A state buildings agency replaces glazing in schools, hospitals and offices. It is tendering for below-the-hook vacuum lifters with suction cups for its glazing crews. One operator grips a pane, hangs it from a crane, turns and tilts it by hand, and sets it in its frame. The work is outdoors, often between façade and scaffold, without mains or compressed air.

No single touch of a control may drop a pane. A light and a sound must warn of low vacuum, even if the vacuum source has stalled. Depots change wearing parts with hand tools. The cheapest bid that meets the table wins.

The maker is a general fabricator with cutting, folding, welding, machining, painting and assembly. Its suppliers cast, forge, extrude, mould, sinter, wind springs, heat-treat and plate.

| Need | Target or limit |
|---|---|
| Rated load | 320 kg |
| Suction force at the low-vacuum warning | at least 3.5 times the rated weight |
| Smallest pane | 350 × 1,450 mm |
| Turning in its plane | 90° each way, locked every quarter |
| Tilting | upright to flat, locked upright |
| Hand force at the lifter's handles, rated centred pane | 250 N |
| Height; depth with controls at rest | 1,750 mm; 260 mm |
| Own mass | 50 kg |
| Crane connection | one flat sling, 50 mm wide |
| Supply | 12 V on board, vacuum source 42 W |
| Time to working vacuum | 10 s |
| Holding after power loss | 5 min |
| One charge; recharge | 60 lifts; 12 h from 100–240 V |
| Conditions | 0 to 40 °C, rain |
| Proof load, ASME B30.20 | 125 % |
| Volume | 400 a year |
| Works cost; tooling | US$1,500; US$60,000 |

## Design

## What the pane asks for

The rated pane weighs 320 × 9.81 = 3,140 N. With the lifter's 42 kg, the sling carries 3.55 kN. Three cases size the structure: pane upright, pane flat under the cups, and pane upright but turned a quarter. I also allow for a 400 N pull on any release lever.

## Cups in one row

A 350 mm pane leaves room for only one cup across its width. At the warning level of -54 kPa:

| Cups | Sealed circle | Force | Verdict |
|---|---|---|---|
| 3 of 300 mm | 280 mm | 10.0 kN, 3.2 times | too weak |
| 3 of 330 mm | 310 mm | 12.2 kN, 3.9 times | only 10 mm of glass left each side |
| 4 of 300 mm | 280 mm | 13.3 kN, 4.2 times | chosen; 25 mm each side |

At 333 mm pitch the row is 1,299 mm long. Each cup floats 3 mm on six shoulder screws against a central spring with 35 N preload, so the row can follow a bowed pane.

## Turning outside, tilting inside

A lift bar carries the rotation hub, the hub carries a yoke, and the yoke carries the cup channel on a tilt pin. With the hub next to the cups instead, its plates and gap (15 + 6 + 12 = 33 mm) would lie between tilt pin and pane. They would add 3,140 × 0.033 = 104 N m to the tilt latch. With the pin inside the channel's flanges, the middle of a 10 mm pane lies at most 67 mm from it: 210 N m.

The hub sits 63 mm above the middle of the cups, so an unlocked pane swings back like a pendulum. A hub level with the cups would turn freely, but would let the pane stop anywhere. The price is 3,140 × 0.063 = 198 N m at a quarter turn.

The sling's spool stands 80 mm in front of the cup lips. Directly over the glass it would foul tall panes.

## Two joints moved by hand

| Axis | Needed | Given |
|---|---|---|
| Rotation lock | (198 + 30) N m / 0.106 m = 2.15 kN, own weight included | 13.92 mm pin, 14 MPa in shear, 83 MPa in bending across the 6 mm gap |
| Rotation release | spring 34 N × 19 / 82 = 8 N at the knob | two forked cranks draw the pin 10.2 mm; it enters the plate 8.5 mm |
| Tilt lock | 210 N m / 0.273 m = 770 N | roller on a 16 mm bar; 101 MPa at its circlip groove |
| Tilt pin | about 1.7 kN a side | 14 mm pin, 60 MPa in bending |

The tilt latch is a sprung bail on the channel. Its roller drops in front of a hook on the yoke. The hook's face is raked 7°, so the load draws the bail shut. A finger on the lift bar raises it.

At the lower handle, the rated pane alone would take 198 / 0.719 = 275 N to turn and 210 / 0.656 = 320 N to tilt. So a 30 mm aluminium tube rides in two guides beside the channel. For heavy panes it slides 550 mm down. A wing screw in the upper guide locks it at either end and stays in its thread when slackened; a cross pin at the tube's top keeps it from falling out. Held 50 mm above its end, it gives levers of 1.227 m for turning and 1.164 m for tilting. A pull of 231 N there puts 154 N m on its 1,565 mm³ at the lower guide: 99 MPa. A fixed handle of that length would break the height limit and stand out below the smallest pane.

Welded lugs end the rotation at 92°. Upright, the yoke's plate meets the battery tray; flat, its ears meet the channel's flange edges.

## Steel between crane and cups

With the pane flat, each half of the channel bends under two cups: 785 N × (0.167 + 0.500) m = 523 N m. The 200 × 50 × 4 mm section, less the pin holes, has about 5,000 mm³: 105 MPa against 355. Aluminium of the same thickness would save about 6.5 kg, but the mass limit doesn't need it and the cost aim favours folded, welded steel.

The lift bar is 75 × 50 × 3 mm tube. At the tilt finger's window the load passes 153 mm from its axis: 0.54 kN m on about 9,200 mm³, plus direct pull, gives 65 MPa. In the two head plates the load passes 92 mm from the upper bolt: 3,550 × 92 / 6,600 mm³ = 49 MPa.

The pane's overhang puts about 466 N m on the hub. Four M8 screws hold it. If the upper two alone resist tipping about the thrust ring's edge, 59 mm below them, each takes 466 / 0.059 / 2 = 3.9 kN. A flanged bronze bush and a bronze thrust ring carry the motion.

## Vacuum that outlasts the pump

A 12 V, 3.5 A diaphragm pump gives 28 L/min. Cups and reserve tank hold about 1.9 L, so the ideal time to -54 kPa is 1.9 / 28 × 60 × 0.77 = 3 s. A vacuum switch stops the pump at -60 kPa, and a check valve and a 0.5 L tank hold the vacuum.

A pump that ran all the time would empty the 7 Ah battery in 7 / 3.5 = 2 h. Switched, with even a minute of running per lift, 60 lifts take 3.65 A × 1 h = 3.7 Ah, lamp and buzzer included.

Only the pump lies behind the 7.5 A fuse. If it stalls, lamp and buzzer still work.

The hand valve is pulled to grip and pushed to release. A sprung pawl locks it when pulled, so release takes a thumb on the pawl and a push on the handle.

## What each piece is made of

At 400 a year, moulds are made only where shape demands them: cups, their rings and the instruction canister.

| Family | Material | Process | What it asks of the shape |
|---|---|---|---|
| Channel, yoke and pivot plates, arms, extension guides | S355 | laser, some folded, welded | flat outlines; seats in channel and pivot plate finished after welding |
| Lift bar | S355 tube | sawn, drilled, slotted | mitred foot |
| Tilt lugs | S355 flat bar | sawn, milled | one mitre |
| Tilt pin, index pin | 42CrMo4 | turned, ground | plain journals |
| Hub bush, thrust ring | phosphor bronze | turned | from cored bar |
| Cups | EPDM | compression moulded over the ring | parted at the lip |
| Cup rings | A356 | gravity die cast | draft; bosses faced and tapped |
| Control box | 5052-H32 | laser, folded | two shells |
| Handle extension | 6061-T6 tube | sawn, drilled | round |
| Valve body, manifolds | 6061-T6 | sawn, milled | straight bores |
| Valve spool | stainless 420 | turned, hardened, ground | handle in one piece |
| Reserve tank | S235 tube, DC01 ends | sawn, spun, welded | round |
| Canister fittings | PVC, PP cap | injection moulded | draft; slides for the feet |

Pump, gauges, switches, filter, battery, charger, dry bushes and screws are bought.

## Hoses and wires stay on the channel

Pump, battery, valve and cups all ride on the channel, so no hose or cable crosses a main joint. Hose of 6.3 mm bore links the cups. Each cup fitting has a 1.2 mm bore, which slows the loss if one cup leaks. The cover's wiring ends in a keyed plug.

## Assembly and depot work

Weldments are machined and painted first. The control box is plumbed, wired and leak-tested on the bench. Cups, box, tank and battery go on the channel; levers, head and yoke go on the bar. The tilt pin joins the two, and then the bail goes in. The handle extension comes last, because it covers a tilt nut.

A cup comes off with six screws, once its hose fitting is pulled out, but the second cup lies behind the control box and the third behind the battery, which must come off first. The battery comes out with the channel flat and the bail lifted. The hub's grease nipple is also reached with the channel flat.

## Check against the tender

| Target | Verdict |
|---|---|
| 320 kg; 125 % proof load | to be tested; the channel, flat, reaches 131 MPa at proof load; how far the tilt pin bends its flanges sideways at a quarter turn must be worked out first |
| Suction force 3.5 times | met by calculation, 4.2; grip on wet glass to be tested |
| Pane 350 × 1,450 mm | met, 300 × 1,299 over the cups |
| Turning and locks | met, stops at 92° and pin holes at 0 and 90° each way |
| Tilting and lock | missed by the upright pane's lean of about 5°; the joint itself goes from 0 to 90° and locks at 0, but is released only with the channel unturned |
| Hand force 250 N | not shown: with the extension down, without dampers, the sums pass by under a tenth on a guessed friction. Hub friction of about 0.1 × (466 + 3,140 × 0.031) = 56 N m and about 30 N m from the lifter's own weight give (198 + 56 + 30) / 1.227 = 231 N turning. About the tilt pin, friction and own weight add only some 4 N m: (210 + 4) / 1.164 = 184 N tilting. To reach the tilt lever, the operator must hold the tube higher up, at 0.9 m: 214 / 0.9 = 238 N. At a friction of 0.14 turning would take the whole 250 N, and panes over 10 mm thick take more to tilt. Friction must be measured and the thickest pane learnt from the agency; past 250 N, tube and tilt lever must be laid out anew. At either lever the hands are then up to 1.3 m apart, and whether one operator manages that is to be tested |
| Height, depth | met, 1,575 and 233 mm with the extension pushed up |
| 50 kg | to be tested; the budget is 42 kg |
| 50 mm sling | met, 52 mm of flat waist on the spool |
| 12 V, 42 W | met, 12 × 3.5 = 42 W |
| 10 s; 5 min | to be tested |
| 60 lifts | to be tested |
| 12 h recharge | to be tested; 7 × 1.2 / 0.8 = 10.5 h if the charger holds its full current |
| 0 to 40 °C, rain | to be tested |
| No release by one touch | met by the pawl |
| Warning with a stalled pump | missed in part: lamp and buzzer outlast a blocked pump, but a dead battery stalls the pump and silences them too, which leaves only the vacuum gauge. Lamp and buzzer must get a small battery, vacuum switch and handle switch of their own, apart from the pump's. Today's vacuum switch sits on the tank's side of the filter, which can hide a leak at the cups when clogged; the new one must sense on the cups' side. Its port, the handle switch's place at the valve spool and a check of the small battery's charge have to be worked out |
| Hand-tool service | met but for the pressed bushes: cups, filter, pump and battery need only hand tools, as does the latch roller, which is changed together with its welded bail, and the valve's bush, changed with the valve body. The pressed bushes of hub and tilt joint would need a press, so each depot needs a hand-screwed puller that draws them out and in, still to be designed. The hub bush, the tightest, takes about 12.9 MPa × 2,780 mm² × 0.15 = 5.4 kN, or 0.2 × 5,400 × 0.016 = 17 N m on an M16 bolt |
| Cost, tooling | not costed, parts and moulds must be priced before the bid; served by laser-cut and folded steel, bought units and few moulds |

These weak spots remain:

- All cups share one vacuum circuit, so a torn hose can drop the pane, and nobody may stand under it. A second would need its own valve, tank and plumbing, and the two cups left would pull only 13.3 / 2 = 6.7 kN: to hold the pane upright they would need a friction of 3.14 / 6.7 = 0.47, which wet glass may not give. This stays open: unless the agency agrees to one circuit, cups and plumbing must change.
- Nothing locks the channel flat; only the load's weight keeps it there.
- An upright pane leans about 5°, because the spool can't stand over it. Upright stop and latch hook must let the channel tilt that much further, or the agency must be asked to take the lean.
- At a quarter turn the load bears on the index pin, and unturned on the tilt latch. It swings once that lock is released, so the operator must take the weight before pulling the lever. Both joints need dampers to slow that swing, sized and tested with the rated pane so that turning and tilting stay within 250 N. Turning leaves only 250 × 1.227 - 284 = 23 N m for the hub's damper; the kind and place of both have to be worked out.

The model that follows has neither the dampers nor the separate warning circuit, and can't be released until it has both.

design.py (build123d, millimetres) builds the pieces and their assembly, and ends with product, the parts list, where each made piece names the folder of its shop programs. Its other words: bodies: what moves as one, the first standing still; joins: how the copies of a body hold; joints: a tree, each at 0 in the pose drawn; stops: copies that meet at the end of a range; loops: pins that close a linkage; followers: pushed along until they touch; springs: their two ends; order: each copy with the way it comes from, and how far; show: about six seconds of the product at work; stands: false if it is held, hung or bolted down; mounted: what a wall, door or bench holds; along: threaded on before the wire is fixed; bends: pressed aside as the other moves; carries: the load of its use; yearly: how many are made in a year; spec: the ratings, loads, sizes and flows of such a product; drives: what moves each axis; tools: tool points with their payload; harnesses: wires and cables with their ends, holds and runs, cut to length. Part 1 of 4:

FILE: design.py
"""Four-pad in-line vacuum lifter for glass, 320 kg: lift bar, rotating yoke, tilting pad channel."""
from math import cos, radians, sin, sqrt, tan

from build123d import *


RIGHT, LEFT, BACK, FRONT, UP, DOWN = (1, 0, 0), (-1, 0, 0), (0, 1, 0), (0, -1, 0), (0, 0, 1), (0, 0, -1)
CUT = Mode.SUBTRACT
G18, G18_PITCH, G18_CORE = 9.728, 0.907, 8.8
G14, G14_PITCH, G14_CORE = 13.16, 1.337, 11.8
CLIP_GROOVE = {6: 0.75, 8: 1.05}  # DIN 6799: diameter and width
RIVET_NUT_HOLE, RIVET_NUT_HEAD = 7, (10, 1)  # blind rivet nut M5
CLINCH_HOLE = {3: 4.2, 4: 5.4}  # self-clinching nuts M3 and M4
BAND_T, BAND_W = 0.6, 12  # worm-drive band clamps

# Pad channel: its back lies on y = 0, its flanges point at the operator
MID_Z = 672
CHANNEL_L, CHANNEL_W, CHANNEL_D, CHANNEL_T, CHANNEL_R = 1136, 200, 50, 4, 8
SIDE_X, WEB_Y = CHANNEL_W / 2, -CHANNEL_T

# Pads
PAD_D, PAD_PITCH, PAD_T, PAD_H, PAD_BACK_D = 300, 333, 23, 29, 196
PAD_Z = [MID_Z + (k - 1.5) * PAD_PITCH for k in range(4)]
PAD_Y = 12  # from the channel's back to the pad's
PAD_SHOULDER = 10  # shoulder length of ISO 7379 8 x 10
PAD_FLOAT = 3
PAD_BOLT_R, PAD_BOLT_ANGLE, PAD_HOLE_D = 72, 46, 15.5
PAD_BOLTS = [(s * PAD_BOLT_R * cos(radians(a)), PAD_BOLT_R * sin(radians(a))) for s in (1, -1) for a in (-PAD_BOLT_ANGLE, 0, PAD_BOLT_ANGLE)]
PAD_PORT, PAD_PORT_D, PAD_HOSE_Y = (28, -43), 8, -20
PAD_FITTING_ANGLES = (55, 90, 17, -8)  # the way the barbs point, from the lowest pad up
PAD_POCKET = 10  # seat of the pad spring
PAD_FACE_R, PAD_LIP_R, PAD_SCREEN_SEAT = 128, 140, 20
RING_D, RING_BORE, RING_T, RING_H = 214, 122, 6, 18  # moulded into the pad
RING_TAP, RING_DRILL, RING_BOSS = 12.5, 14.5, (15, 13.5)
MOUNT_D, MOUNT_H, MOUNT_BORE, MOUNT_T = 166, 132, 118, 8  # its back is the stop for a rocking pad
MOUNT_HOLE, MOUNT_SEAT_D = 8.6, 15  # guide and counterbore for a shoulder screw

# Handles: grip axis (y, z), angle and length of the arms
GRIP_D, GRIP_WALL, HANDLE_D, ARM_W, ARM_T = 32, 5.95, 20, 22, 8
HANDLE_TAP, HANDLE_DRILL = 15, 19
UPPER_GRIP, UPPER_ARM_ANGLE, UPPER_ARM_L = (-154, 196), 8, 136
LOWER_GRIP, LOWER_ARM_ANGLE, LOWER_ARM_L = (-40, GRIP_D / 2), 82, 135

# Handle extension: a tube in two guides beside the channel, drawn pushed up; for heavy panes it slides down and is locked again
EXTENSION, EXTENSION_D, EXTENSION_WALL, EXTENSION_FOOT, EXTENSION_WAY = (137.5, -28), 30, 3, 8, 550
GUIDE_W, GUIDE_FRONT, GUIDE_T, GUIDE_Z, LOCK_HOLE = 40, 24, 20, (176, 446), 8.4  # the front wall bears the wing screw's thread
EXTENSION_STOP = GUIDE_Z[1] + EXTENSION_WAY + GUIDE_T / 2 + 3  # cross pin that can't pass the upper guide
EXTENSION_L = EXTENSION_STOP + 7 - EXTENSION_FOOT

# Lift bar and head
BAR_W, BAR_D, BAR_T, BAR_R, BAR_MITRE = 75, 50, 3, 6, 34
BAR_Y, BAR_FOOT, BAR_TOP = -135, 779, 1500
BAR_X, BAR_BACK, BAR_FRONT = BAR_W / 2, BAR_Y + BAR_D / 2, BAR_Y - BAR_D / 2
BAR_FACE_HOLES = [(x, z) for x in (-12.5, 12.5) for z in (1154, 1354)]
BAR_SIDE_HOLES = [(-147, 1480), (-132, 1233), (-132, 1106), (-141, 1031)]
HEAD_ROOT, HEAD_ANGLE, HEAD_W, HEAD_T = (-146, 1444), 45, 50, 8
HEAD_BOLT_PITCH, HEAD_REACH, HEAD_HOLE, HEAD_BOLT_L = 32, 152, 10.2, 120
SPOOL_D, SPOOL_FLANGE, SPOOL_RIM, SPOOL_BORE = 30, 42, 4, 12.5
SLEEVE_TUBE, SPACER_TUBE = (15, 2.5), (10, 2)  # diameter and wall
SLEEVE_HOLE, SLEEVE_BEVEL = SLEEVE_TUBE[0] + 0.25, 1.5

# Rotation joint
HUB_Z = 735
PIVOT_W, PIVOT_T, PIVOT_BELOW, PIVOT_SHOULDER, PIVOT_TOP, PIVOT_TOP_W = 160, 15, 45, 80, 164, 88
HUB_GAP = 6
INDEX_R, INDEX_T, INDEX_HOLE_R, INDEX_D = 124, 12, 106, 14
INDEX_PIN_D, INDEX_HOLE_D = INDEX_D - 0.08, INDEX_D + 0.5
PIVOT_BACK = BAR_BACK + PIVOT_T
INDEX_FRONT = PIVOT_BACK + HUB_GAP
INDEX_BACK = INDEX_FRONT + INDEX_T
INDEX_Z = HUB_Z + INDEX_HOLE_R
TONGUE_W, TONGUE_TOP = 30, 191
SPINDLE_D, BUSH_D, BUSH_FLANGE, PILOT_D, END_PLAY = 62, 68, 4, 25, 0.2
SPOT_FACE, FRONT_SPOT_D, BACK_SPOT_D = 0.5, 78, 86  # milled seats of bush flange and thrust ring
SPINDLE_BORE, PILOT_L, CAP_PILOT_L = 16, 6, 4
SPINDLE_L = HUB_GAP + PIVOT_T - SPOT_FACE + BUSH_FLANGE + END_PLAY
CAP_D, CAP_T, CAP_SCREWS = 76, 10, 34
GREASE_Z, GREASE_WAY, GREASE_TAP, GREASE_DRILL = HUB_GAP + 0.75, 4, 8, 16  # it comes out between thrust ring and bush
STOP_R, STOP_L, STOP_W, STOP_T = 60, 20, 16, 5
OVERTRAVEL = 2  # the stops lie this many degrees beyond the outer index holes

# Tilt joint
TILT_Y, TILT_D, TILT_BUSH_D, TILT_THREAD = -21, 14, 16, 19
TILT_NUT_X = SIDE_X + 2.5  # on a washer ISO 7089 14
TILT_PIN_D, TILT_JOURNAL = TILT_D - 0.05, TILT_NUT_X - 1  # the journal ends inside the washer, so the nuts tie the two flanges
TILT_RELIEF_D, TILT_RELIEF_R = 9.4, 2
EAR_Z = MID_Z + CHANNEL_D + TILT_Y  # laid flat, the flanges stop under the ears
LUG_W, LUG_T, LUG_ANGLE, LUG_X = 50, 25, 40, 94
LUG_L = (TILT_Y - INDEX_BACK) / cos(radians(LUG_ANGLE))

# Tilt latch: a sprung bail on the channel, whose roller drops in front of a hook on the yoke; a finger on the lift bar lifts it
BAIL_Y, BAIL_Z, BAIL_D, BAIL_T, BAIL_X, BAIL_PIVOT_D = -96, 945, 16, 5, SIDE_X + 1, 10
LATCH_BAR_D, LATCH_GAP, BAIL_PLAY, BAIL_LIFT = BAIL_D - 0.05, 3, 1, 26
ROLLER_D, ROLLER_BORE, ROLLER_W = 22, 18, 20  # on a wrapped bush ISO 3547 16 x 18 x 20
CIRCLIP_X, CIRCLIP_GROOVE = ROLLER_W / 2 + 0.2, (15.2, 1.1)  # DIN 471 16 x 1
CATCH_T, CATCH_BITE, CATCH_RAKE, CATCH_HEEL, CATCH_LAP = 15, 16, 7, (-63, 941), (5, 20)
BAIL_GRIP = CHANNEL_T + BAIL_X - SIDE_X + BAIL_T + BAIL_PLAY
BAIL_TAIL, BAIL_EAR, EAR_R, EAR_HOLE, HOOK_GAP = 18, (-10, -14), 5, 5, 0.4
BAIL_STOP = (-43, BAIL_Z - ARM_W / 2 - 4.25)
BAIL_ANCHOR = (TILT_Y + BAIL_EAR[0], 802)
BAIL_SPRING_L = BAIL_Z + BAIL_EAR[1] - EAR_R - BAIL_ANCHOR[1] - 2.5 - 2 * HOOK_GAP
FLANGE_SLOT, FLANGE_SLOT_L, FLANGE_SLOT_W = (TILT_Y, 977), 22, 4
LEVER_T = 6
TILT_SHAFT, TILT_SHAFT_D, TILT_HUB_D, COLLAR_L = (-127, 964), 12, 18, 19
COLLAR_X, COLLAR_PIN = BAR_X + 0.5, 14.5
TILT_LEVER_X, TILT_LEVER_L, TILT_LEVER_LEAN, TILT_LEVER_SWING = -70, 96, 19, 56
FINGER_X, FINGER_T, FINGER_HUB, FINGER_STOP_R = 23, 8, 12, 26
FINGER_TOE = [(24, -45), (30, -39), (30, -34), (19.5, -29.5)]  # at rest the roller swings past over it
FINGER_WINDOW, WINDOW_W = (916, 985), FINGER_T + 3  # slot in the bar's back
STOP_PIN, STOP_PIN_D, STOP_PIN_GRIP = (TILT_SHAFT[0], TILT_SHAFT[1] - FINGER_STOP_R), 8, BAR_W + 1
# The lever's torsion spring sits on the collar, hooked into the bar's wall and over the collar's pin
TORSION_WIRE, TORSION_R, TORSION_TURNS, TORSION_PITCH, TORSION_PRELOAD = 1.6, 10.5, 4.5, 1.8, 45
TORSION_HOOK, TORSION_LEG, TORSION_BEND = 4.5, 14, 2.8
TORSION_HOLE, TORSION_HOLE_D = (TILT_SHAFT[0] - TORSION_R + 0.2, TILT_SHAFT[1] + TORSION_LEG), TORSION_WIRE + 0.4

# Rotation latch: a sprung pin through the bar, drawn by two forked cranks
CRANK_R, CRANK_L, CRANK_W, CRANK_T, CRANK_HUB, CRANK_X, CRANK_SWING, CRANK_SLOT = 19, 24, 14, 8, 20, 9, 30, 4.7
ROTATION_SHAFT, ROTATION_SHAFT_D, ROTATION_HUB_D, ROTATION_SPIGOT = (BAR_FRONT - 13, INDEX_Z - CRANK_R), 12, 18, 8
ROTATION_LEVER_X, ROTATION_LEVER_L, ROTATION_LEVER_LEAN = -46, 82, 4
INDEX_TRAVEL = 2 * CRANK_R * tan(radians(CRANK_SWING / 2))
INDEX_TIP, INDEX_SHOULDER = INDEX_FRONT + 8.5, -122
STEM_GUIDE_D = 8  # the pin's second guide, in the bar's face
INDEX_STEM_D = STEM_GUIDE_D - 0.12
INDEX_CROSS_Y = ROTATION_SHAFT[0] + INDEX_TRAVEL / 2
HOUSING_W, HOUSING_H, HOUSING_D, HOUSING_T, HOUSING_Z = 45, 88, 26, 3, 854
HOUSING_SCREW_Z, SHAFT_CLIP_X = 877, HOUSING_W / 2 + 0.5
HOOK_Z, HOOK_NECK, HOOK_TOE = 827, 10, 4  # the housing hooks into the bar's face
HOOK_SLOTS, HOOK_SLOT_L, HOOK_SLOT_W = [(s * (HOUSING_W - HOUSING_T) / 2, HOOK_Z + 7.25) for s in (-1, 1)], 13, 4
DRAIN, DRAIN_D = (-119, 799), 6  # lets rain out of the bar's left wall

# Instruction canister
CANISTER, CANISTER_D, CANISTER_WALL = (80, -126), 50, 2
CANISTER_TOP, CANISTER_MOUTH, CANISTER_BOTTOM = 1374, 1131, 1063
CANISTER_COLLAR_D, CANISTER_COLLAR_H, CANISTER_TOP_H, CANISTER_FOOT, CANISTER_DRAFT = 59, 42, 14, 4.5, 0.55
CANISTER_SLIT, CANISTER_LEDGE, CANISTER_CREST, CANISTER_RIM, CANISTER_SEAT = -12, 7, 7.65, 12, 12.5  # the cap snaps over a ledge and pulls off
CANISTER_SCREW_Z = (CANISTER_TOP + 11, CANISTER_MOUTH - 8)

# Battery, tank and charger in the upper channel
BATTERY_W, BATTERY_D, BATTERY_H = 151, 65, 94  # 12 V 7 Ah block
TRAY_Z, TRAY_T, CUSHION_T, CUSHION_GAP = 828, 3, 6, 5
TRAY_W = BATTERY_W + 2 * (CUSHION_GAP + TRAY_T)
BATTERY_Z = TRAY_Z + TRAY_T
BATTERY_FRONT, BATTERY_TOP = WEB_Y - CUSHION_GAP - BATTERY_D, BATTERY_Z + BATTERY_H
BATTERY_MIDDLE = (BATTERY_FRONT + BATTERY_D / 2, BATTERY_Z + BATTERY_H / 2)
STRAP_T, STRAP_SCREW = 1.5, (-61, 912)
TRAY_TIE = (-38, 845)  # bridge for a cable tie
TANK_D, TANK_H, TANK_T, TANK_END_H, TANK_KNUCKLE = 70, 110, 1.5, 20, 16
TANK = (36, WEB_Y - TANK_D / 2, 982)  # middle of the shell's lower end
TANK_PORT_Z, TANK_PORT_D, TANK_PORT_HOLE, TANK_PORT_H, TANK_PORT_IN = 1072, 16, 16.25, 6, 3
TANK_BAND_Z, TANK_BAND_LEAN, TANK_SLOTS = 1042, 30, 40  # its band closes in toward two slots of the web
CHARGER, CHARGER_W, CHARGER_D, CHARGER_H = (-58, 1038), 36, 58, 124
MAINS_PLUG, PLUG_SPACER = (-24, 1190), 5
BREAKER = (-22, 958)

# Control box
BOX_W, BOX_H, BOX_D, BOX_T, BOX_R, BOX_Z = 180, 236, 131, 2, 10, 433
BOX_FRONT, FLOOR_Y = WEB_Y - BOX_D, WEB_Y - BOX_T
BOX_TOP, BOX_BOTTOM = BOX_Z + BOX_H / 2 - BOX_T, BOX_Z - BOX_H / 2 + BOX_T  # outer faces of the base's end walls
END_WALL_H, COVER_LEG, COVER_SCREW = 58, 92, (40, -53)
BATTERY_GAUGE, BUZZER, TEST_BUTTON, PANEL_SCREW, LAMP = (-56, 493), (-56, 442), (0, 493), (0, 513), (67, 493)
LINE_Y = -26  # valve, filter and grommets
VALVE_X, VALVE_Z, VALVE_TRAVEL, VALVE_HANDLE_D, VALVE_HANDLE_L = -55, 325, 10, 14, 83
HANDLE_WAIST = (10, -72, -46)  # for finger and thumb: diameter, from, to
VALVE_LEFT, VALVE_RIGHT, VALVE_D, VALVE_H = 13, 32, 40, 72
VALVE_BORE, SEAT_BORE, SEAT, SEAT_CONE, VALVE_BUSH_L = 12, 10, (26, 46), 30, 10
SEAT_LEAD = (VALVE_BORE - SEAT_BORE) / 2 / tan(radians(SEAT_CONE))
TANK_PORT, PADS_PORT, VENT_PORT, DETENT = 22, 36, 54, 57  # heights in the valve body
SPOOL_TIP, SPOOL_STEPS = VALVE_H + VALVE_TRAVEL + 4, (18.5, 53)
SPOOL_LAND_D, SPOOL_NECK_D, SPOOL_STEM_D = VALVE_BORE - 0.06, SEAT_BORE - 0.2, SEAT_BORE - 0.06
SPOOL_ROUNDS = [(SPOOL_LAND_D, 0, SPOOL_STEPS[0]), (SPOOL_NECK_D, *SPOOL_STEPS), (SPOOL_STEM_D, SPOOL_STEPS[1], SPOOL_TIP)]
CORD, GLAND_DEPTH, STEM_RING, SEAT_RINGS = 1.5, 1.3, 16, (31.5, 50.5)  # O-rings 9 x 1.5 and 7 x 1.5
SPOOL_GROOVES = [(VALVE_BORE - 2 * GLAND_DEPTH, STEM_RING - 1, 2), *[(SEAT_BORE - 2 * GLAND_DEPTH, z - 1, 2) for z in SEAT_RINGS],
                 (7, PADS_PORT - 2, 14), (8, VALVE_H + VALVE_TRAVEL, CLIP_GROOVE[8])]  # O-rings, waist, DIN 6799 8
DETENT_D, DETENT_R, PLUNGER_NOSE = SPOOL_STEM_D - 0.8, 2.5, 5.3
PAWL_REACH, PAWL_NOSE, PAWL_T, PAWL_PEG, PAWL_DROP, PAWL_LIFT = 8, (-21, -16), 5, (3, -12), -5.5, 9
PAWL, PAWL_Y = (VALVE_X + VALVE_HANDLE_D / 2 + PAWL_REACH, 304), LINE_Y + PAWL_T / 2
PAWL_POST_D, PAWL_POST_PILOT, PAWL_GRIP = 7, 8, PAWL_T + 0.5
PAWL_GROOVE = (10, PAWL[1] + PAWL_NOSE[0] - 0.5 + VALVE_TRAVEL - VALVE_Z, 8)  # in the handle
PEG = (PAWL[0] + PAWL_PEG[0], PAWL[1] + PAWL_PEG[1])
PAWL_ANCHOR = (-82, PEG[1])
PAWL_SPRING_L = PEG[0] - PAWL_ANCHOR[0] - 4 - 2 * HOOK_GAP
BLOCK_SCREW_HOLE, COUNTERBORE, BLOCK_SCREW_L, VALVE_SCREWS = 4.5, 7.5, 40, [(18, 10), (18, 62)]
PORT_TAP, PORT_DRILL, PORT_WAY, SIDE_PORT_DRILL, GAUGE_PORT_DRILL = 8, 10, 3.8, 14, 21  # threaded ports
MANIFOLD_W, MANIFOLD_D, MANIFOLD_H, MANIFOLD_LINE, MANIFOLD_GAUGE, MANIFOLD_SIDE = 30, 45, 54, 22, 18, 36
MANIFOLD_SCREWS = [(9.5, 6), (9.5, 48)]
MANIFOLDS = [(69, WEB_Y, 245), (6, FLOOR_Y, 446)]  # under the gauge, under the vacuum switch
FILTER_X, FILTER_W, FILTER_Z = 16, 44, MANIFOLDS[0][2] + MANIFOLD_SIDE
ELBOW_H = 8.5  # from the port's face to the barb's axis
GROMMETS = [(10, 1), (34, 1), (FILTER_X - FILTER_W / 2 - ELBOW_H, -1), (MANIFOLDS[0][0], -1)]  # x, upper or lower wall
GLAND_X = -60
PUMP, PUMP_W, PUMP_THROW, PUMP_HEAD, PUMP_PORT_Y = (50, -63, 362), 56, 3, 70, -57.5
FOOT_T, FOOT_SCREWS, PUMP_SCREWS = 4, [(-18, -14), (-18, 14)], (-10, 10)
SWITCH, SWITCH_SPACER, SWITCH_PRESS = (VALVE_X - 13.4, VALVE_Z + SPOOL_TIP + 14.8), 15, 5.6  # its roller stands on the spool
SWITCH_HOLES, SWITCH_HINGE, SWITCH_T = [(11.1, -5.15), (-11.1, 5.15)], (-11.5, 8.2), 10.3  # V3 microswitch
FUSE, TERMINALS, EAR_PITCH = (-55, 476), (-35, 510), 36
TAB_PITCH, POLE_PITCH, FUSE_TABS = 9, 12, 20
BASE_SCREWS = [(-78, 335), (4, 329), (4, 395), (-35, 537), (46, 528)]
NUT_ROOM = {3: 8, 4: 9.5}  # holes in the web for the floor's clinch nuts
PLUG_CLIP, CABLE_CLIP = (10, 0, MAINS_PLUG), (7, 15, (-62, 760))  # bore, way to the screw, place
HOSE_CLIPS = [(10, 194, (-15, 734)), (10, -25, (28, 746))]

PAD_COIL = {"outer": 40, "wire": 2.5, "active_coils": 3, "free_length": 36}
INDEX_COIL = {"outer": 12.5, "wire": 1.2, "active_coils": 10, "free_length": 48}
BAIL_COIL = {"outer": 8, "wire": 1.2, "active_coils": 68, "free_length": 95}
PAWL_COIL = {"outer": 6, "wire": 0.8, "active_coils": 30, "free_length": 33}

# Screws that go into the web, or into clinch nuts behind the control box's floor: (x, z)
WEB_MANIFOLD, FLOOR_MANIFOLD = ([(m[0] + x, m[2] + z) for x, z in MANIFOLD_SCREWS] for m in MANIFOLDS)
WEB_BREAKER = [(BREAKER[0] + s * EAR_PITCH / 2, BREAKER[1]) for s in (-1, 1)]
FLOOR_VALVE = [(VALVE_X + x, VALVE_Z + z) for x, z in VALVE_SCREWS]
FLOOR_FOOT = [(PUMP[0] - PUMP_W / 2 + x, PUMP[2] + z) for x, z in FOOT_SCREWS]
FLOOR_SWITCH = [(SWITCH[0] + x, SWITCH[1] - y) for x, y in SWITCH_HOLES]
FLOOR_ELECTRICS = [(x + s * EAR_PITCH / 2, z) for x, z in (FUSE, TERMINALS) for s in (-1, 1)]
FLOOR_NUTS = FLOOR_VALVE + FLOOR_MANIFOLD + FLOOR_FOOT + FLOOR_ELECTRICS


def at(point, axis=UP, across=None):
    """A place: the piece's z lies along axis, its x along across."""
    return Plane(point, across or (BACK if axis[0] else RIGHT), axis).location


def polar(length, angle, start=(0, 0)):
    return start[0] + length * cos(radians(angle)), start[1] + length * sin(radians(angle))


def rod(d, z0, z1, mode=Mode.ADD):
    with Locations((0, 0, (z0 + z1) / 2)):
        Cylinder(d / 2, abs(z1 - z0), mode=mode)


def block(x0, x1, y0, y1, z0, z1, mode=Mode.ADD):
    with Locations(((x0 + x1) / 2, (y0 + y1) / 2, (z0 + z1) / 2)):
        Box(abs(x1 - x0), abs(y1 - y0), abs(z1 - z0), mode=mode)


def taper(d0, d1, z0, z1, mode=Mode.ADD):
    with Locations((0, 0, (z0 + z1) / 2)):
        Cone(d0 / 2, d1 / 2, z1 - z0, mode=mode)


def drilled(d, depth):
    """A blind hole down from z = 0, with the drill's point."""
    rod(d, -depth, 0, CUT)
    taper(0, d, -depth - 0.3 * d, -depth, CUT)


def tapped(d, core, thread, depth):
    drilled(core, depth)
    rod(d, -thread, 0, CUT)


def rims(part, *places):
    """The circular edges at each (diameter, z)."""
    circles = part.edges().filter_by(GeomType.CIRCLE)
    return [e for d, z in places for e in circles if abs(2 * e.radius - d) < 0.01 and abs(e.arc_center.Z - z) < 0.01]


def hexagon(flats, z0, z1):
    with BuildPart() as prism:
        with BuildSketch(Plane.XY.offset(z0)):
            RegularPolygon(flats / 2, 6, major_radius=False)
        extrude(amount=z1 - z0)
    return prism.part


def flange(foot, outward, length, height, t, r, corner=2):
    """A wall folded up from a sheet that lies on z = 0; foot is the middle of its outer face."""
    with BuildPart() as wall:
        with BuildSketch(Plane((*foot, 0), outward, Vector(outward).cross(Vector(UP)))):
            with BuildLine():
                RadiusArc((-r - t, 0), (0, r + t), -r - t)
                Polyline((0, r + t), (0, height), (-t, height), (-t, r + t))
                RadiusArc((-t, r + t), (-r - t, t), r)
                Line((-r - t, t), (-r - t, 0))
            make_face()
        extrude(amount=length / 2, both=True)
        fillet(wall.edges().group_by(Axis.Z)[-1].sort_by(SortBy.LENGTH)[:2], corner)
    return wall.part


WEB_CLIPS = [polar(d / 2 + 8, angle, place) for d, angle, place in (PLUG_CLIP, CABLE_CLIP, *HOSE_CLIPS)]
HEAD_BOLTS = [HEAD_ROOT, polar(HEAD_BOLT_PITCH, HEAD_ANGLE, HEAD_ROOT)]
LIFT_POINT = polar(HEAD_REACH, HEAD_ANGLE, HEAD_ROOT)


# ---------------------------------------------------------------- channel, pads and handles

def make_pad_channel():
    with BuildPart() as channel:
        with BuildSketch():
            Rectangle(CHANNEL_W - 2 * (CHANNEL_R + CHANNEL_T), CHANNEL_L)
            with Locations((0, -MID_Z)):
                with Locations([(0, z) for z in PAD_Z]):
                    with Locations(PAD_BOLTS + [PAD_PORT]):
                        Circle(PAD_HOLE_D / 2, mode=CUT)
                with Locations(CHARGER), GridLocations(CHARGER_W + 1, 0, 2, 1):
                    RectangleRounded(4, 15, 1, mode=CUT)  # for the charger's band
                with Locations((TANK[0], TANK_BAND_Z)), GridLocations(TANK_SLOTS, 0, 2, 1):
                    RectangleRounded(5, 15, 1, mode=CUT)  # for the tank's band
                screws = BASE_SCREWS + WEB_MANIFOLD + WEB_CLIPS + WEB_BREAKER + [PAWL_ANCHOR]
                for d, places in ((4, screws), (NUT_ROOM[4], FLOOR_NUTS), (NUT_ROOM[3], FLOOR_SWITCH), (PAWL_POST_PILOT + 0.2, [PAWL])):
                    with Locations(places):
                        Circle(d / 2, mode=CUT)
        extrude(amount=CHANNEL_T)
        for side in (RIGHT, LEFT):
            add(flange((side[0] * SIDE_X, 0), side, CHANNEL_L, CHANNEL_D, CHANNEL_T, CHANNEL_R, 4))
        for d, (y, z) in ((TILT_D, (TILT_Y, MID_Z)), (BAIL_PIVOT_D, (TILT_Y, BAIL_Z)), (5, BAIL_STOP), (5, BAIL_ANCHOR), (5, (-42, 539)), (5, (-42, 322))):
            with Locations(at((0, z - MID_Z, -y), RIGHT)):
                rod(d, -SIDE_X, SIDE_X, CUT)
        with BuildSketch(Plane.YZ):
            with Locations((FLANGE_SLOT[1] - MID_Z, -FLANGE_SLOT[0])):
                SlotOverall(FLANGE_SLOT_L, FLANGE_SLOT_W)
        extrude(amount=SIDE_X, both=True, mode=CUT)
    return channel.part


def make_pad_mount():
    with BuildPart() as mount:
        with BuildSketch():
            Circle(MOUNT_D / 2)
            Rectangle(MOUNT_D + 2, MOUNT_H, mode=Mode.INTERSECT)
            Circle(MOUNT_BORE / 2, mode=CUT)
            with Locations(PAD_BOLTS):
                Circle(MOUNT_HOLE / 2, mode=CUT)
        extrude(amount=MOUNT_T)
        with Locations(PAD_BOLTS):
            rod(MOUNT_SEAT_D, MOUNT_T - PAD_Y + PAD_SHOULDER, MOUNT_T, CUT)
    return mount.part


def pad_ring_casting():
    with BuildPart() as ring:
        taper(RING_D, RING_D - 1, -RING_H, RING_T - RING_H)
        taper(RING_BORE, RING_BORE + 1, -RING_H, RING_T - RING_H, CUT)
        with Locations(PAD_BOLTS):
            taper(*RING_BOSS, RING_T - RING_H, 0)
        fillet(rims(ring, (RING_BOSS[0], RING_T - RING_H)), 2)
    return ring.part


def make_pad_ring():
    with BuildPart() as ring:
        add(pad_ring_casting())
        with Locations(PAD_BOLTS):
            tapped(6, 5, RING_TAP, RING_DRILL)
    return ring.part


def pad_rubber():
    lip, collar = PAD_D / 2, PAD_Y - PAD_FLOAT
    with BuildPart() as pad:
        with BuildSketch(Plane.XZ) as section:
            Polygon((0, -PAD_T), (PAD_FACE_R, -PAD_T), (PAD_LIP_R, 2 - PAD_H), (141, 1 - PAD_H), (142, 1 - PAD_H), (143, 1.6 - PAD_H), (144.5, 0.4 - PAD_H),
                    (145.5, 0.4 - PAD_H), (146.5, 1 - PAD_H), (148, -PAD_H), (lip, -PAD_H),  # three sealing ridges
                    (lip - 0.5, 3 - PAD_H), (PAD_LIP_R, 6 - PAD_H), (PAD_BACK_D / 2 + 6, -7), (PAD_BACK_D / 2, 0),
                    (29, 0), (28, collar), (21, collar), (20.5, -PAD_POCKET), (0, -PAD_POCKET), align=None)
            with Locations([(r, -PAD_T) for r in range(17, 120, 17)]):
                Polygon((-1.4, -0.4), (1.4, -0.4), (0, 1), align=None, mode=CUT)  # air grooves
        revolve(axis=Axis.Z)
        for angle in range(0, 360, 45):  # radial grooves run on up the lip, so that the port draws on all that lies inside the ridges
            for r, z in ((66 if angle % 90 else 15, -PAD_T), (PAD_FACE_R, -PAD_T), (PAD_LIP_R - 1, 2 - PAD_H)):
                with BuildSketch(Plane((*polar(r, angle), z), UP, (*polar(1, angle), 0))):
                    Polygon((-0.4, -1.6), (1.2, 0), (-0.4, 1.6), align=None)
            loft(ruled=True, mode=CUT)
        with Locations(PAD_PORT):
            rod(PAD_PORT_D, -PAD_T, 0, CUT)
            rod(15.2, -PAD_T, -PAD_SCREEN_SEAT, CUT)
    return pad.part


def make_suction_pad():
    with BuildPart() as pad:
        add(pad_rubber())
        add(pad_ring_casting(), mode=CUT)
    return pad.part


def coil(sizes, length):
    with BuildPart() as spring:
        rod(sizes["outer"], 0, length)
        rod(sizes["outer"] - 2 * sizes["wire"], 0, length, CUT)
    return spring.part


def make_pad_spring():
    return coil(PAD_COIL, PAD_Y + PAD_POCKET)


def handle_arm(length):
    with BuildPart() as arm:
        with BuildSketch():
            SlotCenterPoint((length / 2, 0), (0, 0), ARM_W)
        extrude(amount=ARM_T)
        with Locations((0, 0, ARM_T)):
            CounterSinkHole(3.3, 6.72, counter_sink_angle=90)  # ISO 10642 M6
    return arm.part


def make_upper_handle_arm():
    return handle_arm(UPPER_ARM_L)


def make_lower_handle_arm():
    return handle_arm(LOWER_ARM_L)


def make_handle_bar():
    with BuildPart() as bar:
        rod(HANDLE_D, -SIDE_X, SIDE_X)
        chamfer(bar.edges().filter_by(GeomType.CIRCLE), 1)
        with Locations(at((0, 0, SIDE_X)), at((0, 0, -SIDE_X), DOWN)):
            tapped(6, 5, HANDLE_TAP, HANDLE_DRILL)
    return bar.part


def tube(outer, wall, length):
    with BuildPart() as piece:
        with BuildSketch():
            Circle(outer / 2)
            Circle(outer / 2 - wall, mode=CUT)
        extrude(amount=length)
    return piece.part


def make_grip():
    return tube(GRIP_D, GRIP_WALL, CHANNEL_W - 2)


def make_extension_guide():
    with BuildPart() as guide:
        block(SIDE_X - EXTENSION[0], GUIDE_W / 2, -GUIDE_FRONT, GUIDE_W / 2, -GUIDE_T / 2, GUIDE_T / 2)
        fillet(guide.edges().filter_by(Axis.Z).group_by(Axis.X)[-1], 8)
        rod(EXTENSION_D + 0.6, -GUIDE_T, GUIDE_T, CUT)
        with Locations(at((0, 0, 0), FRONT)):
            rod(8, 0, GUIDE_W, CUT)
    return guide.part


def make_handle_extension():
    lock = GUIDE_Z[1] - EXTENSION_FOOT
    with BuildPart() as extension:
        add(tube(EXTENSION_D, EXTENSION_WALL, EXTENSION_L))
        for d, heights in ((LOCK_HOLE, [lock, lock + EXTENSION_WAY]), (4, [EXTENSION_STOP - EXTENSION_FOOT])):
            with Locations([at((0, 0, z), FRONT) for z in heights]):
                rod(d, -EXTENSION_D, EXTENSION_D, CUT)
    return extension.part


# ---------------------------------------------------------------- yoke and hub

def make_index_plate():
    with BuildPart() as plate:
        with BuildSketch() as outline:
            Circle(INDEX_R)
            with Locations((0, EAR_Z - HUB_Z)):
                Rectangle(3 * INDEX_R, INDEX_R, align=(Align.CENTER, Align.MAX), mode=CUT)
            fillet(outline.vertices().group_by(Axis.Y)[0], 3)
            Circle(PIVOT_BELOW)  # backs the thrust ring
            half = TONGUE_W / 2
            Polygon((-38, 110), (38, 110), (half, TONGUE_TOP), (-half, TONGUE_TOP), align=None)
            Circle(PILOT_D / 2, mode=CUT)
            with GridLocations(CAP_SCREWS, CAP_SCREWS, 2, 2):
                Circle(4, mode=CUT)
            with PolarLocations(INDEX_HOLE_R, 3, 0, 180, endpoint=True):
                Circle(INDEX_HOLE_D / 2, mode=CUT)
        extrude(amount=INDEX_T)
    return plate.part


def make_latch_hook():
    """It sits on the tongue's tip. Its face overhangs the roller's path by the rake, so the load draws the bail shut; its back is the lead-in"""
    r, seat, top = TILT_Y - BAIL_Y - ROLLER_D / 2, HUB_Z + TONGUE_TOP, BAIL_Z + CATCH_BITE
    front, foot, throat = INDEX_FRONT - CATCH_LAP[0], seat - CATCH_LAP[1], BAIL_Y + ROLLER_D / 2 + LATCH_GAP
    with BuildPart() as hook:
        with BuildSketch(Plane((-INDEX_FRONT, -seat, 0))) as outline:
            with Locations(polar(r, CATCH_RAKE, (throat, BAIL_Z))):
                Circle(r)
            Polygon((front, seat), (INDEX_BACK, seat), (INDEX_BACK, seat + 3), CATCH_HEEL, (INDEX_BACK, top), (front, top), align=None, mode=Mode.INTERSECT)
            Polygon((front, foot), (INDEX_FRONT, foot), (INDEX_FRONT, seat), (INDEX_BACK, seat), (INDEX_BACK, seat + 11), (front, seat + 3), align=None)
            fillet([v for v in outline.vertices() if v.Y > seat + 4], 2)
        extrude(amount=CATCH_T)
    return hook.part


def make_tilt_lug():
    mitre = LUG_T / 2 * tan(radians(LUG_ANGLE))
    with BuildPart() as lug:
        with BuildSketch():
            Polygon((0, -LUG_T / 2), (LUG_L + mitre, -LUG_T / 2), (LUG_L - mitre, LUG_T / 2), (0, LUG_T / 2), align=None)
            Circle(LUG_T / 2)
            Circle(TILT_BUSH_D / 2, mode=CUT)
        extrude(amount=LUG_W)
        chamfer(rims(lug, (TILT_BUSH_D, 0), (TILT_BUSH_D, LUG_W)), 0.5)
    return lug.part


def make_tilt_pin():
    end, relief = TILT_JOURNAL + TILT_THREAD, TILT_JOURNAL + TILT_RELIEF_R
    with BuildPart() as pin:
        rod(12, -end, end)
        with Locations((0, 0, relief), (0, 0, -relief)):
            Torus(TILT_RELIEF_D / 2 + TILT_RELIEF_R, TILT_RELIEF_R, mode=CUT)
        rod(TILT_PIN_D, -TILT_JOURNAL, TILT_JOURNAL)
        chamfer(rims(pin, (12, end), (12, -end)), 1.2)
        chamfer(rims(pin, (TILT_PIN_D, TILT_JOURNAL), (TILT_PIN_D, -TILT_JOURNAL)), 0.3)
    return pin.part


def make_spindle():
    d, pilot = SPINDLE_D - 0.2, PILOT_D - 0.04
    with BuildPart() as spindle:
        rod(d, 0, SPINDLE_L)
        rod(pilot, -PILOT_L, 0)
        chamfer(rims(spindle, (d, SPINDLE_L), (pilot, -PILOT_L)), 0.5)
        with Locations((0, 0, SPINDLE_L)):
            drilled(SPINDLE_BORE, CAP_PILOT_L + 1)
        with Locations(at((0, 0, -PILOT_L), DOWN)):
            tapped(6, 5, GREASE_TAP, GREASE_DRILL)  # DIN 71412 A M6
        with Locations(at((0, 0, GREASE_Z), RIGHT)):
            rod(GREASE_WAY, 0, d, CUT)
        with GridLocations(CAP_SCREWS, CAP_SCREWS, 2, 2):
            rod(9, 0, SPINDLE_L, CUT)
    return spindle.part


def make_hub_cap():
    with BuildPart() as cap:
        rod(CAP_D, 0, CAP_T)
        rod(SPINDLE_BORE - 0.1, -CAP_PILOT_L, 0)
        chamfer(rims(cap, (CAP_D, CAP_T), (SPINDLE_BORE - 0.1, -CAP_PILOT_L)), 0.8)
        with Locations((0, 0, CAP_T)), GridLocations(CAP_SCREWS, CAP_SCREWS, 2, 2):
            CounterSinkHole(4.5, 8.96, counter_sink_angle=90)  # ISO 10642 M8
    return cap.part


def make_hub_bush():
    d, length = BUSH_D + 0.09, PIVOT_T - 2 * SPOT_FACE - 0.5  # pressed into the pivot plate
    with BuildPart() as bush:
        rod(d, -length, 0)
        rod(CAP_D, 0, BUSH_FLANGE)
        rod(SPINDLE_D, -length, BUSH_FLANGE, CUT)
        chamfer(rims(bush, (d, -length), (SPINDLE_D, -length)), 0.5)
    return bush.part


def make_thrust_ring():
    t = HUB_GAP + SPOT_FACE
    with BuildPart() as ring:
        rod(BACK_SPOT_D - 2, 0, t)
        rod(SPINDLE_D, 0, t, CUT)
        chamfer(rims(ring, (SPINDLE_D, t)), 0.5)
    return ring.part


def make_stop_lug():
    with BuildPart() as lug:
        with BuildSketch():
            RectangleRounded(STOP_L, STOP_W, 2)
        extrude(amount=STOP_T)
    return lug.part


# ---------------------------------------------------------------- lift bar

def make_pivot_plate():
    side = [(PIVOT_W / 2, -PIVOT_BELOW), (PIVOT_W / 2, PIVOT_SHOULDER), (PIVOT_TOP_W / 2, PIVOT_TOP)]
    with BuildPart() as plate:
        with BuildSketch() as outline:
            Polygon(*side, *[(-x, y) for x, y in reversed(side)], align=None)
            fillet(outline.vertices().sort_by(Axis.Y)[:4], 30)
            fillet(outline.vertices().group_by(Axis.Y)[-1], 10)
            Circle(BUSH_D / 2, mode=CUT)
            with Locations((0, INDEX_HOLE_R)):
                Circle(INDEX_D / 2, mode=CUT)
        extrude(amount=PIVOT_T)
        rod(BACK_SPOT_D, 0, SPOT_FACE, CUT)
        rod(FRONT_SPOT_D, PIVOT_T - SPOT_FACE, PIVOT_T, CUT)
        chamfer(rims(plate, (BUSH_D, PIVOT_T - SPOT_FACE)), 0.6)
    return plate.part


def mitre_plane(z):
    """The slanted foot of the lift bar, through its back edge at height z."""
    return Plane((0, BAR_D / 2, z), RIGHT, (0, *polar(1, 90 - BAR_MITRE)))


def make_lift_bar():
    with BuildPart() as bar:
        with BuildSketch(Plane.XY.offset(-1)):
            RectangleRounded(BAR_W, BAR_D, BAR_R)
            RectangleRounded(BAR_W - 2 * BAR_T, BAR_D - 2 * BAR_T, BAR_R - BAR_T, mode=CUT)
        extrude(amount=BAR_TOP - BAR_FOOT + 1)
        split(bisect_by=mitre_plane(0))
        with Locations((0, -BAR_Y, -BAR_FOOT)):
            for d, places in ((SLEEVE_HOLE, HEAD_BOLTS), (TILT_SHAFT_D, [TILT_SHAFT]), (STOP_PIN_D, [STOP_PIN]), (5, BAR_SIDE_HOLES)):
                with Locations([at((0, *p), RIGHT) for p in places]):
                    rod(d, -BAR_X, BAR_X, CUT)
            with Locations([at((0, CANISTER[1], z), RIGHT) for z in CANISTER_SCREW_Z]):
                rod(RIVET_NUT_HOLE, 0, BAR_X, CUT)
            with Locations(at((0, *TORSION_HOLE), RIGHT)):
                rod(TORSION_HOLE_D, 0, BAR_X, CUT)
            with Locations(at((0, *DRAIN), LEFT)):
                rod(DRAIN_D, 0, BAR_X, CUT)
            for d, places in ((5, BAR_FACE_HOLES), (RIVET_NUT_HOLE, [(0, HOUSING_SCREW_Z)]), (STEM_GUIDE_D, [(0, INDEX_Z)])):
                with Locations([at((x, BAR_Y, z), FRONT) for x, z in places]):
                    rod(d, 0, BAR_D, CUT)
            with Locations(at((0, BAR_Y, INDEX_Z), BACK)):
                rod(INDEX_D + 1, 0, BAR_D, CUT)
        with BuildSketch(Plane.XZ):
            with Locations((FINGER_X, sum(FINGER_WINDOW) / 2 - BAR_FOOT)):
                SlotOverall(FINGER_WINDOW[1] - FINGER_WINDOW[0], WINDOW_W, rotation=90)
        extrude(amount=-BAR_D, mode=CUT)
        with BuildSketch(Plane.XZ):
            with Locations((0, -BAR_FOOT)), Locations(HOOK_SLOTS):
                SlotCenterToCenter(HOOK_SLOT_L, HOOK_SLOT_W, rotation=90)
        extrude(amount=BAR_D, mode=CUT)
    return bar.part


def make_head_plate():
    half = HEAD_W / 2
    with BuildPart() as plate:
        with BuildSketch() as outline:
            Polygon((-18, -4), (3, -half), (HEAD_REACH + 20, -half), (HEAD_REACH + 20, half), (3, half), (-18, 4), align=None)
            fillet(outline.vertices().group_by(Axis.X)[-1], 20)
            fillet(outline.vertices().sort_by(Axis.X)[:4], 8)
            with Locations((0, 0), (HEAD_BOLT_PITCH, 0)):
                Circle(HEAD_HOLE / 2, mode=CUT)
            with Locations((HEAD_REACH, 0)):
                Circle(SPOOL_BORE / 2, mode=CUT)
        extrude(amount=HEAD_T)
    return plate.part


def make_head_sleeve():
    d = SLEEVE_TUBE[0]
    with BuildPart() as sleeve:  # welded through both walls of the lift bar and dressed flush
        rod(d, -BAR_X, BAR_X)
        chamfer(rims(sleeve, (d, -BAR_X), (d, BAR_X)), SLEEVE_BEVEL)
        rod(HEAD_HOLE, -BAR_X, BAR_X, CUT)
    return sleeve.part


def make_lift_spool():
    waist, rim = SPOOL_D / 2, SPOOL_FLANGE / 2
    with BuildPart() as spool:
        with BuildSketch(Plane.XZ):
            half = [(SPOOL_BORE / 2, BAR_X), (rim, BAR_X), (rim, BAR_X - SPOOL_RIM), (waist, BAR_X - SPOOL_RIM - rim + waist)]
            Polygon(*[(r, -z) for r, z in half], *reversed(half), align=None)
        revolve(axis=Axis.Z)
        fillet(rims(spool, (SPOOL_D, half[-1][1]), (SPOOL_D, -half[-1][1])), 3)
    return spool.part


def canister_rib(parting, outline):
    with BuildPart() as rib:
        with BuildSketch(Plane.XY.offset(parting)):
            Rectangle(2 * CANISTER[0], 4)
        extrude(amount=CANISTER_COLLAR_H, taper=1, both=True)
        with BuildSketch(Plane.XZ):
            Polygon(*outline, align=None)
        extrude(amount=5, both=True, mode=Mode.INTERSECT)
    return rib.part


def canister_foot(parting, ends, screw_z, gusset):
    """A pad against the lift bar with its screw hole between two gussets, drafted away from the parting."""
    back, lean = BAR_X - CANISTER[0], tan(radians(CANISTER_DRAFT))
    levels = sorted([parting, *ends])
    rib = canister_rib(parting, [(back + 2, min(parting, levels[0] + 5)), *gusset, (back + 2, levels[-1] - 5)])
    with BuildPart() as foot:
        with BuildSketch(Plane.YZ.offset(back)) as outline:
            side = [(14 - 0.03 * abs(z - parting), z) for z in levels]
            Polygon(*side, *[(-y, z) for y, z in reversed(side)], align=None)
            fillet([v for v in outline.vertices() if abs(v.Y - parting) > 1], 7)
        extrude(amount=2 * CANISTER_FOOT)
        with BuildSketch(Plane.XZ):
            front = [(back + CANISTER_FOOT + lean * (abs(screw_z - parting) - abs(z - parting)), z) for z in levels]
            Polygon((back - 1, levels[0]), *front, (back - 1, levels[-1]), align=None)
        extrude(amount=15, both=True, mode=Mode.INTERSECT)
        with GridLocations(0, 19, 1, 2):
            add(rib)
        with Locations(at((back, 0, screw_z), RIGHT)):
            rod(5.5, 0, CANISTER_FOOT + 1, CUT)
            rod(RIVET_NUT_HEAD[0] + 1, 0, RIVET_NUT_HEAD[1], CUT)
    return foot.part


def make_canister_tube():
    return tube(CANISTER_D, CANISTER_WALL, CANISTER_TOP - 3 - CANISTER_MOUTH - CANISTER_SEAT)


def make_canister_top():
    d, mouth = CANISTER_D + 5, -CANISTER_TOP_H
    with BuildPart() as top:
        taper(d + 0.5, d, mouth, 0)
        fillet(rims(top, (d, 0)), 3)
        add(canister_foot(mouth, [21], CANISTER_SCREW_Z[0] - CANISTER_TOP, [(-20, mouth), (-20, -1)]))
        taper(CANISTER_D + 0.4, CANISTER_D + 0.15, mouth, -3, CUT)
    return top.part


def make_canister_collar():
    d, h = CANISTER_COLLAR_D, CANISTER_COLLAR_H
    with BuildPart() as collar:
        taper(d, d - 1, 0, h)
        chamfer(rims(collar, (d - 1, h)), 2)
        add(canister_foot(0, [-17, h], CANISTER_SCREW_Z[1] - CANISTER_MOUTH, [(-25, 0), (-25, h - 5)]))
        add(canister_rib(0, [(d / 2 - 3, 0), (d / 2 + 6, 0), (d / 2 + 5, 26), (d / 2 - 3, h - 6)]))
        taper(CANISTER_D - 1, CANISTER_D - 1.2, 0, CANISTER_LEDGE, CUT)
        taper(CANISTER_D + 0.15, CANISTER_D + 0.8, CANISTER_LEDGE, h, CUT)
    return collar.part


def canister_cap_body():
    d, bottom = CANISTER_D - 1.5, CANISTER_BOTTOM - CANISTER_MOUTH
    with BuildPart() as cap:
        taper(d - 3.2, d - 1.6, bottom, CANISTER_SLIT)
        fillet(rims(cap, (d - 3.2, bottom)), 4)
        taper(d - 1.6, d, CANISTER_SLIT, CANISTER_LEDGE)
        taper(d, d + 1.3, CANISTER_LEDGE, CANISTER_CREST)
        taper(d + 1.3, d - 0.2, CANISTER_CREST, CANISTER_RIM)
    return cap.part


def make_canister_cap():
    bore, floor = CANISTER_D - 9, CANISTER_BOTTOM - CANISTER_MOUTH + CANISTER_WALL
    with BuildPart() as cap:
        add(canister_cap_body())
        taper(bore, bore + 2.2, floor, CANISTER_SLIT, CUT)
        taper(bore + 2.2, bore + 4, CANISTER_SLIT, CANISTER_RIM, CUT)
        fillet(rims(cap, (bore, floor)), 2)
        for angle in range(15, 180, 30):
            with BuildSketch(Plane.XZ.rotated((0, 0, angle))):
                Polygon((-1, CANISTER_SLIT + 0.5), (1, CANISTER_SLIT + 0.5), (2.2, CANISTER_RIM), (-2.2, CANISTER_RIM), align=None)  # slits let the bead spring in
            extrude(amount=CANISTER_D, both=True, mode=CUT)
    return cap.part


# ---------------------------------------------------------------- latches

def make_latch_bar():
    d, width = CIRCLIP_GROOVE
    with BuildPart() as bar:
        rod(LATCH_BAR_D, -BAIL_X, BAIL_X)
        chamfer(bar.edges().filter_by(GeomType.CIRCLE), 1)
        for z in (CIRCLIP_X, -CIRCLIP_X - width):
            rod(BAIL_D, z, z + width, CUT)
            rod(d, z, z + width)
    return bar.part


def make_latch_roller():
    with BuildPart() as roller:
        rod(ROLLER_D, 0, ROLLER_W)
        rod(ROLLER_BORE, 0, ROLLER_W, CUT)
        chamfer(rims(roller, (ROLLER_D, ROLLER_W), (ROLLER_BORE, ROLLER_W)), 0.5)
    return roller.part


def make_bail_arm():
    with BuildPart() as arm:
        with BuildSketch():
            SlotCenterPoint(((BAIL_Y - TILT_Y + BAIL_TAIL) / 2, 0), (BAIL_TAIL, 0), ARM_W)
            SlotCenterPoint((BAIL_EAR[0], BAIL_EAR[1] / 2), BAIL_EAR, 2 * EAR_R)
            Circle(BAIL_PIVOT_D / 2 + 0.1, mode=CUT)
            with Locations(BAIL_EAR):
                Circle(EAR_HOLE / 2, mode=CUT)
        extrude(amount=BAIL_T)
    return arm.part


def clipped_pin(d, grip, groove, head, high):
    """A headed pin with a groove for an E-clip."""
    d, end = d - 0.06, grip + 3.5
    with BuildPart() as pin:
        rod(head, -high, 0)
        rod(d, 0, grip)
        rod(groove, grip, end)
        rod(d, grip + CLIP_GROOVE[groove], end)
        chamfer(rims(pin, (d, end)), 0.4)
    return pin.part


def make_bail_pivot():
    return clipped_pin(BAIL_PIVOT_D, BAIL_GRIP, 8, 14, 2)


def make_stop_pin():
    return clipped_pin(STOP_PIN_D, STOP_PIN_GRIP, 6, 12, 2.5)


def make_bail_spring():
    return coil(BAIL_COIL, BAIL_SPRING_L)


def make_lever_spring():
    """Right-hand coils along z from the bar's wall; a pull on the lever winds them up"""
    r, bend, top = TORSION_R, TORSION_BEND, TORSION_BEND + TORSION_TURNS * TORSION_PITCH
    legs = ([(-r, TORSION_LEG, -TORSION_HOOK), (-r, TORSION_LEG, bend), (-r, 0, bend)],
            [(r, bend, top + bend + TORSION_HOOK), (r, bend, top), (r, -0.5, top)])
    with BuildPart() as spring:
        rod(2 * r + TORSION_WIRE, bend - TORSION_WIRE / 2, top + TORSION_WIRE / 2)
        rod(2 * r - TORSION_WIRE, 0, top + TORSION_WIRE, CUT)
        for points in legs:
            with BuildLine() as leg:
                FilletPolyline(*points, radius=bend)
            with BuildSketch(Plane(points[0])):
                Circle(TORSION_WIRE / 2 - 0.01)
            sweep(path=leg.line)
    return spring.part


def lever(length, width, shaft):
    with BuildPart() as arm:
        with BuildSketch():
            SlotCenterPoint((length / 2, 0), (0, 0), width)
            Circle(shaft / 2 + 0.1, mode=CUT)
            with Locations((length, 0)):
                Circle(3.3, mode=CUT)
        extrude(amount=LEVER_T)
    return arm.part


def make_tilt_lever():
    return lever(TILT_LEVER_L, 25, TILT_SHAFT_D)


def make_rotation_lever():
    return lever(ROTATION_LEVER_L, 20, ROTATION_SPIGOT)


def make_tilt_shaft():
    d, end = TILT_SHAFT_D - 0.08, COLLAR_X + COLLAR_L
    with BuildPart() as shaft:
        rod(TILT_SHAFT_D, TILT_LEVER_X - LEVER_T, TILT_LEVER_X)
        rod(TILT_HUB_D, TILT_LEVER_X, -COLLAR_X)
        rod(d, -COLLAR_X, end)
        chamfer(rims(shaft, (d, end)), 1)
        with Locations([at((0, 0, z), RIGHT) for z in (FINGER_X, COLLAR_X + COLLAR_PIN)]):
            rod(4, -d, d, CUT)
    return shaft.part


def make_shaft_collar():
    with BuildPart() as collar:
        rod(TILT_HUB_D, 0, COLLAR_L)
        rod(TILT_SHAFT_D, 0, COLLAR_L, CUT)
        chamfer(rims(collar, (TILT_HUB_D, COLLAR_L)), 1)
        with Locations(at((0, 0, COLLAR_PIN), RIGHT)):
            rod(4, -TILT_HUB_D, TILT_HUB_D, CUT)
    return collar.part


def make_release_cam():
    """Its toe lifts the latch bar; if the lever is still held when the load swings upright, the bar rides over the toe's sloping back.
    The stop pin stands between toe and horn, and ends the lever's swing"""
    hub, pin, root = FINGER_HUB, STOP_PIN_D / 2, FINGER_STOP_R - STOP_PIN_D
    horn = [tuple(Vector(-pin, -r).rotate(Axis.Z, -TILT_LEVER_SWING))[:2] for r in (FINGER_STOP_R + 2.5, root)]
    with BuildPart() as cam:
        with BuildSketch() as outline:
            Polygon((hub, hub), (-hub, hub), (-FINGER_STOP_R - 2, -3), *horn, (pin, -root), (pin, -FINGER_STOP_R - 8), *FINGER_TOE, (hub + 2, -hub), (hub, -pin), align=None)
            fillet([v for v in outline.vertices() if abs(v.Y + pin) > 0.1], 1.5)
            Circle(TILT_SHAFT_D / 2, mode=CUT)
        extrude(amount=FINGER_T)
        with Locations(at((0, 0, FINGER_T / 2), RIGHT)):
            rod(4, -FINGER_STOP_R - 3, hub, CUT)
    return cam.part


def make_rotation_shaft():
    d, end = ROTATION_SHAFT_D - 0.08, SHAFT_CLIP_X + 4
    with BuildPart() as shaft:
        rod(ROTATION_SPIGOT, ROTATION_LEVER_X - LEVER_T, ROTATION_LEVER_X)
        rod(ROTATION_HUB_D, ROTATION_LEVER_X, -SHAFT_CLIP_X)
        rod(d, -SHAFT_CLIP_X, SHAFT_CLIP_X)
        rod(8, SHAFT_CLIP_X, end)
        rod(d, SHAFT_CLIP_X + CLIP_GROOVE[8], end)
        chamfer(rims(shaft, (d, end)), 0.6)
        with Locations([at((0, 0, s * CRANK_X), RIGHT) for s in (-1, 1)]):
            rod(4, -d, d, CUT)
    return shaft.part


def make_index_crank():
    with BuildPart() as crank:
        with BuildSketch():
            Circle(CRANK_HUB / 2)
            Rectangle(CRANK_L, CRANK_W, align=(Align.MIN, Align.CENTER))
            Circle(ROTATION_SHAFT_D / 2, mode=CUT)
            SlotCenterPoint((CRANK_L, 0), (CRANK_R - 1, 0), CRANK_SLOT, mode=CUT)
        extrude(amount=CRANK_T)
        with Locations(at((0, 0, CRANK_T / 2), RIGHT)):
            rod(4, -CRANK_HUB, CRANK_R, CUT)
    return crank.part


def make_index_pin():
    d, shoulder, cross = INDEX_PIN_D, INDEX_TIP - INDEX_SHOULDER, INDEX_TIP - INDEX_CROSS_Y
    with BuildPart() as pin:
        rod(d, 0, shoulder)
        rod(INDEX_STEM_D, shoulder, round(cross) + 6)
        chamfer(rims(pin, (d, 0)), 1)
        chamfer(rims(pin, (INDEX_STEM_D, round(cross) + 6)), 0.6)
        fillet(rims(pin, (INDEX_STEM_D, shoulder)), 0.6)
        with Locations(at((0, 0, cross), RIGHT)):
            rod(4, -d, d, CUT)
    return pin.part

def make_index_spring():
    return coil(INDEX_COIL, INDEX_SHOULDER - BAR_FRONT - BAR_T)


def make_latch_housing():
    t, height = HOUSING_T, HOUSING_D + HOUSING_T
    with BuildPart() as housing:
        with BuildSketch():
            Rectangle(HOUSING_W - 4 * t, HOUSING_H)
            with Locations((0, HOUSING_SCREW_Z - HOUSING_Z)):
                Circle(2.75, mode=CUT)
        extrude(amount=t)
        for side in (RIGHT, LEFT):
            add(flange((side[0] * HOUSING_W / 2, 0), side, HOUSING_H, height, t, t))
        with Locations((0, HOOK_Z - HOUSING_Z, height)), GridLocations(HOUSING_W - t, 0, 2, 1):
            block(-t / 2, t / 2, 0, HOOK_NECK, 0, 9)
            block(-t / 2, t / 2, -HOOK_TOE, 0, BAR_T + 0.5, 9)
        for d, (y, z) in ((ROTATION_SHAFT_D, ROTATION_SHAFT), (5.5, (INDEX_CROSS_Y, INDEX_Z))):
            with Locations(at((0, z - HOUSING_Z, y - BAR_FRONT + height), RIGHT)):
                rod(d, -HOUSING_W, HOUSING_W, CUT)
    return housing.part


def make_housing_spacer():
    return tube(*SPACER_TUBE, HOUSING_D - RIVET_NUT_HEAD[1])


# ---------------------------------------------------------------- battery tray, tank and control box

def make_battery_tray():
    t, depth = TRAY_T, WEB_Y - INDEX_BACK  # the front lip is the upright stop of the tilt joint
    floor = depth - 2 * t
    with BuildPart() as tray:
        block(2 * t - TRAY_W / 2, TRAY_W / 2 - 2 * t, -floor, 0, 0, t)
        add(flange((0, -depth), FRONT, 100, 20, t, t, 4))
        for side in (RIGHT, LEFT):
            add(flange((side[0] * TRAY_W / 2, -floor / 2), side, floor, BATTERY_H, t, t, 4))
        with Locations(at((0, STRAP_SCREW[0] - WEB_Y, STRAP_SCREW[1] - TRAY_Z), RIGHT)):
            rod(CLINCH_HOLE[4], -TRAY_W, TRAY_W, CUT)
        with Locations(at((0, TRAY_TIE[0] - WEB_Y, TRAY_TIE[1] - TRAY_Z), RIGHT)), GridLocations(12, 0, 2, 1):
            rod(6, -TRAY_W, TRAY_W, CUT)
    return tray.part


def make_battery_strap():
    t, half, top = STRAP_T, TRAY_W / 2 + STRAP_T, BATTERY_TOP - STRAP_SCREW[1] + STRAP_T
    band = 2 * (top - 2 * t)
    with BuildPart() as strap:
        block(2 * t - half, half - 2 * t, -band / 2, band / 2, 0, t)
        add(flange((0, top), BACK, 50, 14, t, t))
        for side in (RIGHT, LEFT):
            add(flange((side[0] * half, 0), side, band, 22, t, t, 4))
        with Locations(at((0, 0, STRAP_SCREW[0] - BATTERY_FRONT + t), RIGHT)):
            rod(5.4, -half, half, CUT)
    return strap.part
